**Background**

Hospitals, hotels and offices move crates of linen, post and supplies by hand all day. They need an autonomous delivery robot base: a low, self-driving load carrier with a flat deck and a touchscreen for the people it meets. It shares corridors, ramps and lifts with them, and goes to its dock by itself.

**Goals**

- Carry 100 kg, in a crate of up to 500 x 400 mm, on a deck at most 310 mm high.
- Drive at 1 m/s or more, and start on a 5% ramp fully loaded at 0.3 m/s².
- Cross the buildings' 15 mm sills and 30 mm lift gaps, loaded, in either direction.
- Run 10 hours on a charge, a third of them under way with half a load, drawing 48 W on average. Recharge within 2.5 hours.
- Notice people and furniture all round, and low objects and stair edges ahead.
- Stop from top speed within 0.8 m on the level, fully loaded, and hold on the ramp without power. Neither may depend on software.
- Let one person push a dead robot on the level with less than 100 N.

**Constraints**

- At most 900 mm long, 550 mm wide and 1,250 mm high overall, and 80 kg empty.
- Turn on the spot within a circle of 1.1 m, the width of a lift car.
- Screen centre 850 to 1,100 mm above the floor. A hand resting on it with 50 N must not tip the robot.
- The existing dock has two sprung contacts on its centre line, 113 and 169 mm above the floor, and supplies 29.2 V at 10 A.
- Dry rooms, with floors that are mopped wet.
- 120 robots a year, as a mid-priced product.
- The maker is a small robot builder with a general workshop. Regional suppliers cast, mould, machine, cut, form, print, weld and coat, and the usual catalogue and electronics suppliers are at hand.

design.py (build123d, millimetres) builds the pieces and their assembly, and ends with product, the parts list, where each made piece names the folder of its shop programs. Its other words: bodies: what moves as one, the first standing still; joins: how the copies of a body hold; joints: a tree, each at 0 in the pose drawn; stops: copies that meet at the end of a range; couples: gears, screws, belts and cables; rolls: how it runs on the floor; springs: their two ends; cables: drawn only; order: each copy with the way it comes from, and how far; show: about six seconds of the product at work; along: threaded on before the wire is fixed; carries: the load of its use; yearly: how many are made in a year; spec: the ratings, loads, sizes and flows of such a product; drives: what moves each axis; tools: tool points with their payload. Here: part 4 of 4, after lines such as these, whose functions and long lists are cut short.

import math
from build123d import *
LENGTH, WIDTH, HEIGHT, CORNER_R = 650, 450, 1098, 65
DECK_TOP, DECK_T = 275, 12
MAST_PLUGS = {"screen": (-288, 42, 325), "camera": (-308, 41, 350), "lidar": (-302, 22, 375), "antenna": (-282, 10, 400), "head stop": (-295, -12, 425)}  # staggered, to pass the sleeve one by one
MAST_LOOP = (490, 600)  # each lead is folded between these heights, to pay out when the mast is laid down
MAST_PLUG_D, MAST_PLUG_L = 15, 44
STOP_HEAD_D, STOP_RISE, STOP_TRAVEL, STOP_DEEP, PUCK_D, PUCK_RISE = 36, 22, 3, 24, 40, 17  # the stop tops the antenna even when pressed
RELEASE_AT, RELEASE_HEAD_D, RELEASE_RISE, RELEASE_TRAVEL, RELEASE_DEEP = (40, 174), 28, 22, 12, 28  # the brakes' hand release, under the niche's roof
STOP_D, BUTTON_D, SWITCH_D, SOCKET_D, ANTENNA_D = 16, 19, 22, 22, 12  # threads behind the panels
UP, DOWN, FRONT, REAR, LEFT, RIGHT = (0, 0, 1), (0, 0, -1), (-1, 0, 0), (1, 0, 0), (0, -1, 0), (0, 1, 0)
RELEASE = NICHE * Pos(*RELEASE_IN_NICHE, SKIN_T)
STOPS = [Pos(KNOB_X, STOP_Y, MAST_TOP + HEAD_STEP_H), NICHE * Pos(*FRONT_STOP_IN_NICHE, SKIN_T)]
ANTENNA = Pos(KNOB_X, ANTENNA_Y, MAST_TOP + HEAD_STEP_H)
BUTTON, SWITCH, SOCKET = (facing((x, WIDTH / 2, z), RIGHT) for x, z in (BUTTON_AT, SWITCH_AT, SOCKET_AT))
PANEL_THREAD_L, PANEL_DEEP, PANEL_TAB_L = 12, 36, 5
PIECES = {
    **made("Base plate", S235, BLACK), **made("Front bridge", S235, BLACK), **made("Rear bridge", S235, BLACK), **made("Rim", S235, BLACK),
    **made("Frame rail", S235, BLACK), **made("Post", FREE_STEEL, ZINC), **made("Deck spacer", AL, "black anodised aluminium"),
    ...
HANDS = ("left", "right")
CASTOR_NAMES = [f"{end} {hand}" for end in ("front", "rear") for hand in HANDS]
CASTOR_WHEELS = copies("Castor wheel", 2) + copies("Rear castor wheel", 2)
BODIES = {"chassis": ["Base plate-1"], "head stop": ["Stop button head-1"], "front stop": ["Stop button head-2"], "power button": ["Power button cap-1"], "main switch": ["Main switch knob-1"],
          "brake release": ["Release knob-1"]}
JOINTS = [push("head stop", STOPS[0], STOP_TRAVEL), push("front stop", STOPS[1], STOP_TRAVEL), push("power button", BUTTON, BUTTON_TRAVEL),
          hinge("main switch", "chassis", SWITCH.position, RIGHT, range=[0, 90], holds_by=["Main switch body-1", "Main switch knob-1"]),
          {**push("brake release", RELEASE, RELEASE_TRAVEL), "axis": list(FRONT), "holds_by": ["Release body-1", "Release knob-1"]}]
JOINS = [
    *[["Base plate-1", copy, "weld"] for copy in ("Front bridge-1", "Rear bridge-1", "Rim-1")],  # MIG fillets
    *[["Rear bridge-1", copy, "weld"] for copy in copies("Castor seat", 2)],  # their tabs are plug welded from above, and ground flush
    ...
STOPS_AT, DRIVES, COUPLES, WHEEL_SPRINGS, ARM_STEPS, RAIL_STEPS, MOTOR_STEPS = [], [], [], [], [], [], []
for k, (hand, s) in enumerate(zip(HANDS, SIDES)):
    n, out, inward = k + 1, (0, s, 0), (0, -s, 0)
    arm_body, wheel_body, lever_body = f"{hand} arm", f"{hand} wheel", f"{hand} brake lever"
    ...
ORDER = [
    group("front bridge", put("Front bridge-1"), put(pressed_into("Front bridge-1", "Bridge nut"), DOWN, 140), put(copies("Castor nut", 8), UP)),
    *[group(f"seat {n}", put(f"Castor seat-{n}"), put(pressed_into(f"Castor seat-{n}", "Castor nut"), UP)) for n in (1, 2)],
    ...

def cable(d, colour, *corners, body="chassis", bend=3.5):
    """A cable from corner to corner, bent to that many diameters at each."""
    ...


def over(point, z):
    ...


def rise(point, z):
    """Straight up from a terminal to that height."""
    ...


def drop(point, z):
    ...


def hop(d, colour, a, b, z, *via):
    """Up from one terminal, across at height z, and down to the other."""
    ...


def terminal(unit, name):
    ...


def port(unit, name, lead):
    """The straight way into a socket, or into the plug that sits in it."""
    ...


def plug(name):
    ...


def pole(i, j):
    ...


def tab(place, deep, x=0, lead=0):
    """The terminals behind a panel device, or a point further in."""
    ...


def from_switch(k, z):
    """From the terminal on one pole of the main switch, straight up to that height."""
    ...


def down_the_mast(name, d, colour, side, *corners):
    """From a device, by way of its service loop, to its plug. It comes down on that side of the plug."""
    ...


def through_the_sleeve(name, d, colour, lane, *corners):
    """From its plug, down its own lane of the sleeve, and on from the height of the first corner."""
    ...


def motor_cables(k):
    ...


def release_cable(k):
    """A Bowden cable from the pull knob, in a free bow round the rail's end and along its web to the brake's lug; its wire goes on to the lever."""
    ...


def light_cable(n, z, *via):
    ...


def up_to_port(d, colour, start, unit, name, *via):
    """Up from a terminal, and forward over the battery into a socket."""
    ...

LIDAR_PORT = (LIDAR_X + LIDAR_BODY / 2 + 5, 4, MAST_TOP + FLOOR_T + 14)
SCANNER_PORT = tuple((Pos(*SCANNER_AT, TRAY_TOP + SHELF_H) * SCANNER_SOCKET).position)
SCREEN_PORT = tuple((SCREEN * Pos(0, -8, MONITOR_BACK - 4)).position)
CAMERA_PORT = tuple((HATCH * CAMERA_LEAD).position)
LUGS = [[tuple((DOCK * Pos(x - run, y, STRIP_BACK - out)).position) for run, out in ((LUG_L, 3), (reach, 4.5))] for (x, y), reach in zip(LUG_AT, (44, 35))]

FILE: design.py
# Supply rails
#   24 V, 50 A: battery, main fuse, main switch, fuse block; back by the block's return bus (6 mm2)
#   24 V, 45 A peak: fuse block's stud, contactor, servo drive (6 mm2), which feeds each motor (15 A rated, 44 A for 22 N m) and the braking resistor (450 W at 30 V)
#   24 V, 4 A: fuse block, control board. The power button latches the board on and the microcontroller lets it go; it makes 5 V and 3.3 V, enables the converter,
#     and feeds the drive's logic. The four lights have a fuse of their own
#   24 V, 2.5 A: the stop loop, from its own slow fuse on the board; 1.8 A while the contactor closes, after that 2.5 A at most while both brakes open, then 0.2 A
#   12 V, 6 A: converter; to the computer (screen, camera and speaker hang on it, and the board by RS-232) and the router (both lidars, over Ethernet)
#   29.2 V, 10 A charge: contact strips or charging socket, charge diode, main fuse. It joins before the main switch, so the battery charges with all else off.
#     The diode keeps strips and pins dead and tells the board which is fed; the robot doesn't drive with its cord in
# Each motor's phases (1.5 mm2), Hall sensors and encoder reach the drive in one hybrid cable through its shaft; each brake has a lead to its output on the board.
# The drive is set to 1.0 m/s at most. It passes each motor's Hall signals on to the board in its bus lead, where the speed guard, a timing circuit
#   without software, opens its contact in the stop loop at 1.1 m/s and holds it open until the main switch is turned off.
# The stop loop runs through that contact, one contact of each stop button and the switch of the brake release. Its end alone feeds both brakes, the contactor's coil,
#   the drive's safe-torque-off input and the precharge resistor. The buttons' second contacts and the contactor's mirror contact go to the microcontroller,
#   which closes the contactor only when it has opened and the drive is precharged, and opens the brakes only when it has closed.
# To push a dead robot, the knob in the niche is pulled: its cables lift both brakes without current, and its switch keeps the drive off until it is pushed home.
# The depth camera gives the computer what lies under the scanner's slot, and drops; either stops the robot.
# A cable that is neither red nor a black return has all its cores in one sheath, and ends at one terminal
CABLES = [
    hop(5, "red", pole(1, 1), terminal("Main fuse", "in"), 218),
    cable(5, "red", *from_switch(1, 228), *drop(terminal("Main fuse", "out"), 228)),
    cable(5, "red", *from_switch(0, 230), (228, 70, 230), (228, -36, 230), *drop(terminal("Fuse block", "plus"), 230)),
    hop(5, "black", pole(1, -1), terminal("Fuse block", "minus"), 218, (125, -22), (170, -22), (190, -89)),
    hop(5, "red", terminal("Fuse block", "drive"), terminal("Contactor", "in"), 222, (294, -35)),
    hop(5, "red", terminal("Contactor", "out"), terminal("Servo drive", "plus"), 222),
    hop(5, "black", terminal("Fuse block", "drive return"), terminal("Servo drive", "minus"), 213),
    hop(4, "grey", terminal("Fuse block", "converter"), terminal("Converter", "in"), 204),
    hop(4, "grey", terminal("Fuse block", "board"), plug("supply"), 218, (230, -120), (-60, -120)),
    hop(3, "grey", plug("converter"), terminal("Converter", "enable"), 224),
    up_to_port(4, "grey", terminal("Converter", "computer"), "Computer", "supply", (85, 110)), up_to_port(4, "grey", terminal("Converter", "router"), "Router", "supply", (60, 55)),
    cable(4, "red", *LUGS[1], over(LUGS[1][-1], 212), *drop(terminal("Charge diode", "dock"), 212)),
    cable(4, "black", *LUGS[0], over(LUGS[0][-1], 200), *drop(terminal("Charge diode", "dock return"), 200)),
    hop(4, "red", terminal("Charge diode", "out"), terminal("Main fuse", "charge"), 200),
    hop(4, "black", terminal("Charge diode", "return"), terminal("Fuse block", "charge return"), 234),
    cable(5, "grey", tab(SOCKET, PANEL_DEEP, SOCKET_D / 4), (206, 180, 150), (206, 180, 221), *drop(terminal("Charge diode", "socket"), 221)),
    *motor_cables(0), *motor_cables(1), release_cable(0), release_cable(1),
    hop(4, "white", terminal("Brake resistor", "lead"), terminal("Servo drive", "resistor"), 210),
    hop(4, "grey", plug("contactor"), terminal("Contactor", "coil"), 226),
    hop(3, "grey", plug("charge"), terminal("Charge diode", "sense"), 234),
    hop(5, "violet", plug("drive"), terminal("Servo drive", "bus"), 221),
    hop(3, "violet", plug("battery"), pole(-1, -1), 215),
    cable(3, "grey", *rise(plug("computer"), 224), (-20, 30, 224), *port("Computer", "serial", 36)),
    cable(3, "grey", tab(BUTTON, PANEL_DEEP), tab(BUTTON, PANEL_DEEP, 0, 40), (100, 100, 229), *drop(plug("button"), 229)),
    cable(4, "yellow", *[tab(STOPS[1], STOP_DEEP, x) for x in (STOP_D / 4, 105)], over(tab(STOPS[1], STOP_DEEP, 105), 218), *drop(plug("front stop"), 218)),
    cable(3, "yellow", *[tab(RELEASE, RELEASE_DEEP - 8, x) for x in (STOP_D / 2 - 1, 130)], over(tab(RELEASE, RELEASE_DEEP - 8, 130), 218), *drop(plug("release"), 218)),
    light_cable(1, 223, (-180, -190)), light_cable(2, 215, (-120, -195)), light_cable(3, 233, (-165, 190)), light_cable(4, 234, (-60, 60), (160, 175)),
    up_to_port(3, "black", terminal("Speaker", "lead"), "Computer", "speaker", (60, 125)),
    cable(4, "blue", *port("Router", "computer", 28)[::-1], *port("Computer", "router", 16)),
    cable(4, "blue", SCANNER_PORT, (-235, *SCANNER_PORT[1:]), *port("Router", "scanner", 7)),
    down_the_mast("screen", 6, "black", -1, SCREEN_PORT, (MAST_PLUGS["screen"][0], *SCREEN_PORT[1:]), (MAST_PLUGS["screen"][0], 0, 880)),
    cable(4, "black", CAMERA_PORT, (CAMERA_PORT[0], -30, CAMERA_PORT[2]), (-312, -30, MAST_LOOP[1]), (-312, -30, MAST_LOOP[0]), (-312, 15, MAST_LOOP[0]), (-312, 15, MAST_LOOP[1]),
          (-312, 43, MAST_LOOP[1]), (-312, 43, 450), over(MAST_PLUGS["camera"], 400), over(MAST_PLUGS["camera"], MAST_PLUGS["camera"][2] + MAST_PLUG_L / 2)),
    down_the_mast("lidar", 5, "blue", -1, LIDAR_PORT, (LIDAR_PORT[0] + 18, *LIDAR_PORT[1:]), (LIDAR_PORT[0] + 18, LIDAR_PORT[1], 1005), (MAST_PLUGS["lidar"][0], -20, 960)),
    down_the_mast("antenna", 3, "black", -1, tab(ANTENNA, PANEL_THREAD_L), tab(ANTENNA, PANEL_THREAD_L, 0, 40), (MAST_PLUGS["antenna"][0], -24, 960)),
    down_the_mast("head stop", 4, "yellow", 1, tab(STOPS[0], STOP_DEEP), tab(STOPS[0], STOP_DEEP, 0, 30)),
    through_the_sleeve("screen", 6, "black", 8.5, *port("Computer", "screen", 12)),
    through_the_sleeve("camera", 4, "black", 3, *port("Computer", "camera", 12)),
    through_the_sleeve("lidar", 5, "blue", -2, *port("Router", "lidar", 25)),
    through_the_sleeve("antenna", 3, "black", -6.3, *port("Router", "antenna", 25)),
    through_the_sleeve("head stop", 4, "yellow", -10, *drop(plug("head stop"), 221)),
]

product = {
    "name": "Delivery robot",
    "yearly": 120,
    "pieces": PIECES,
    "bodies": BODIES,
    "joins": JOINS,
    "joints": JOINTS,
    "stops": STOPS_AT,
    "couples": COUPLES,
    "springs": WHEEL_SPRINGS,
    "drives": DRIVES,
    "rolls": {"along": list(FRONT), "wheels": [*[[f"{hand} wheel", f"Tyre-{n}"] for n, hand in enumerate(HANDS, 1)], *[[f"{name} castor", copy] for name, copy in zip(CASTOR_NAMES, CASTOR_WHEELS)]]},
    "tools": [{"on": "Deck-1", "at": [0, 0, DECK_TOP], "payload_kg": 100}],
    "carries": [{"on": ["Deck-1"], "newtons": 1000}],
    "cables": CABLES,
    "order": ORDER,
    "show": [
        {"light": True, "seconds": 0.5},
        {"move": {"roll": 700}, "seconds": 2.5},
        {"move": {"roll": 580, **{f"{name} swivel": 180 for name in CASTOR_NAMES}}, "seconds": 1},
        {"move": {"roll": 0}, "seconds": 2}],
    "spec": {"size": [None, None, HEIGHT], "grams": 71000, "volts": 24, "watts": 48, "run_hours": 10},
}
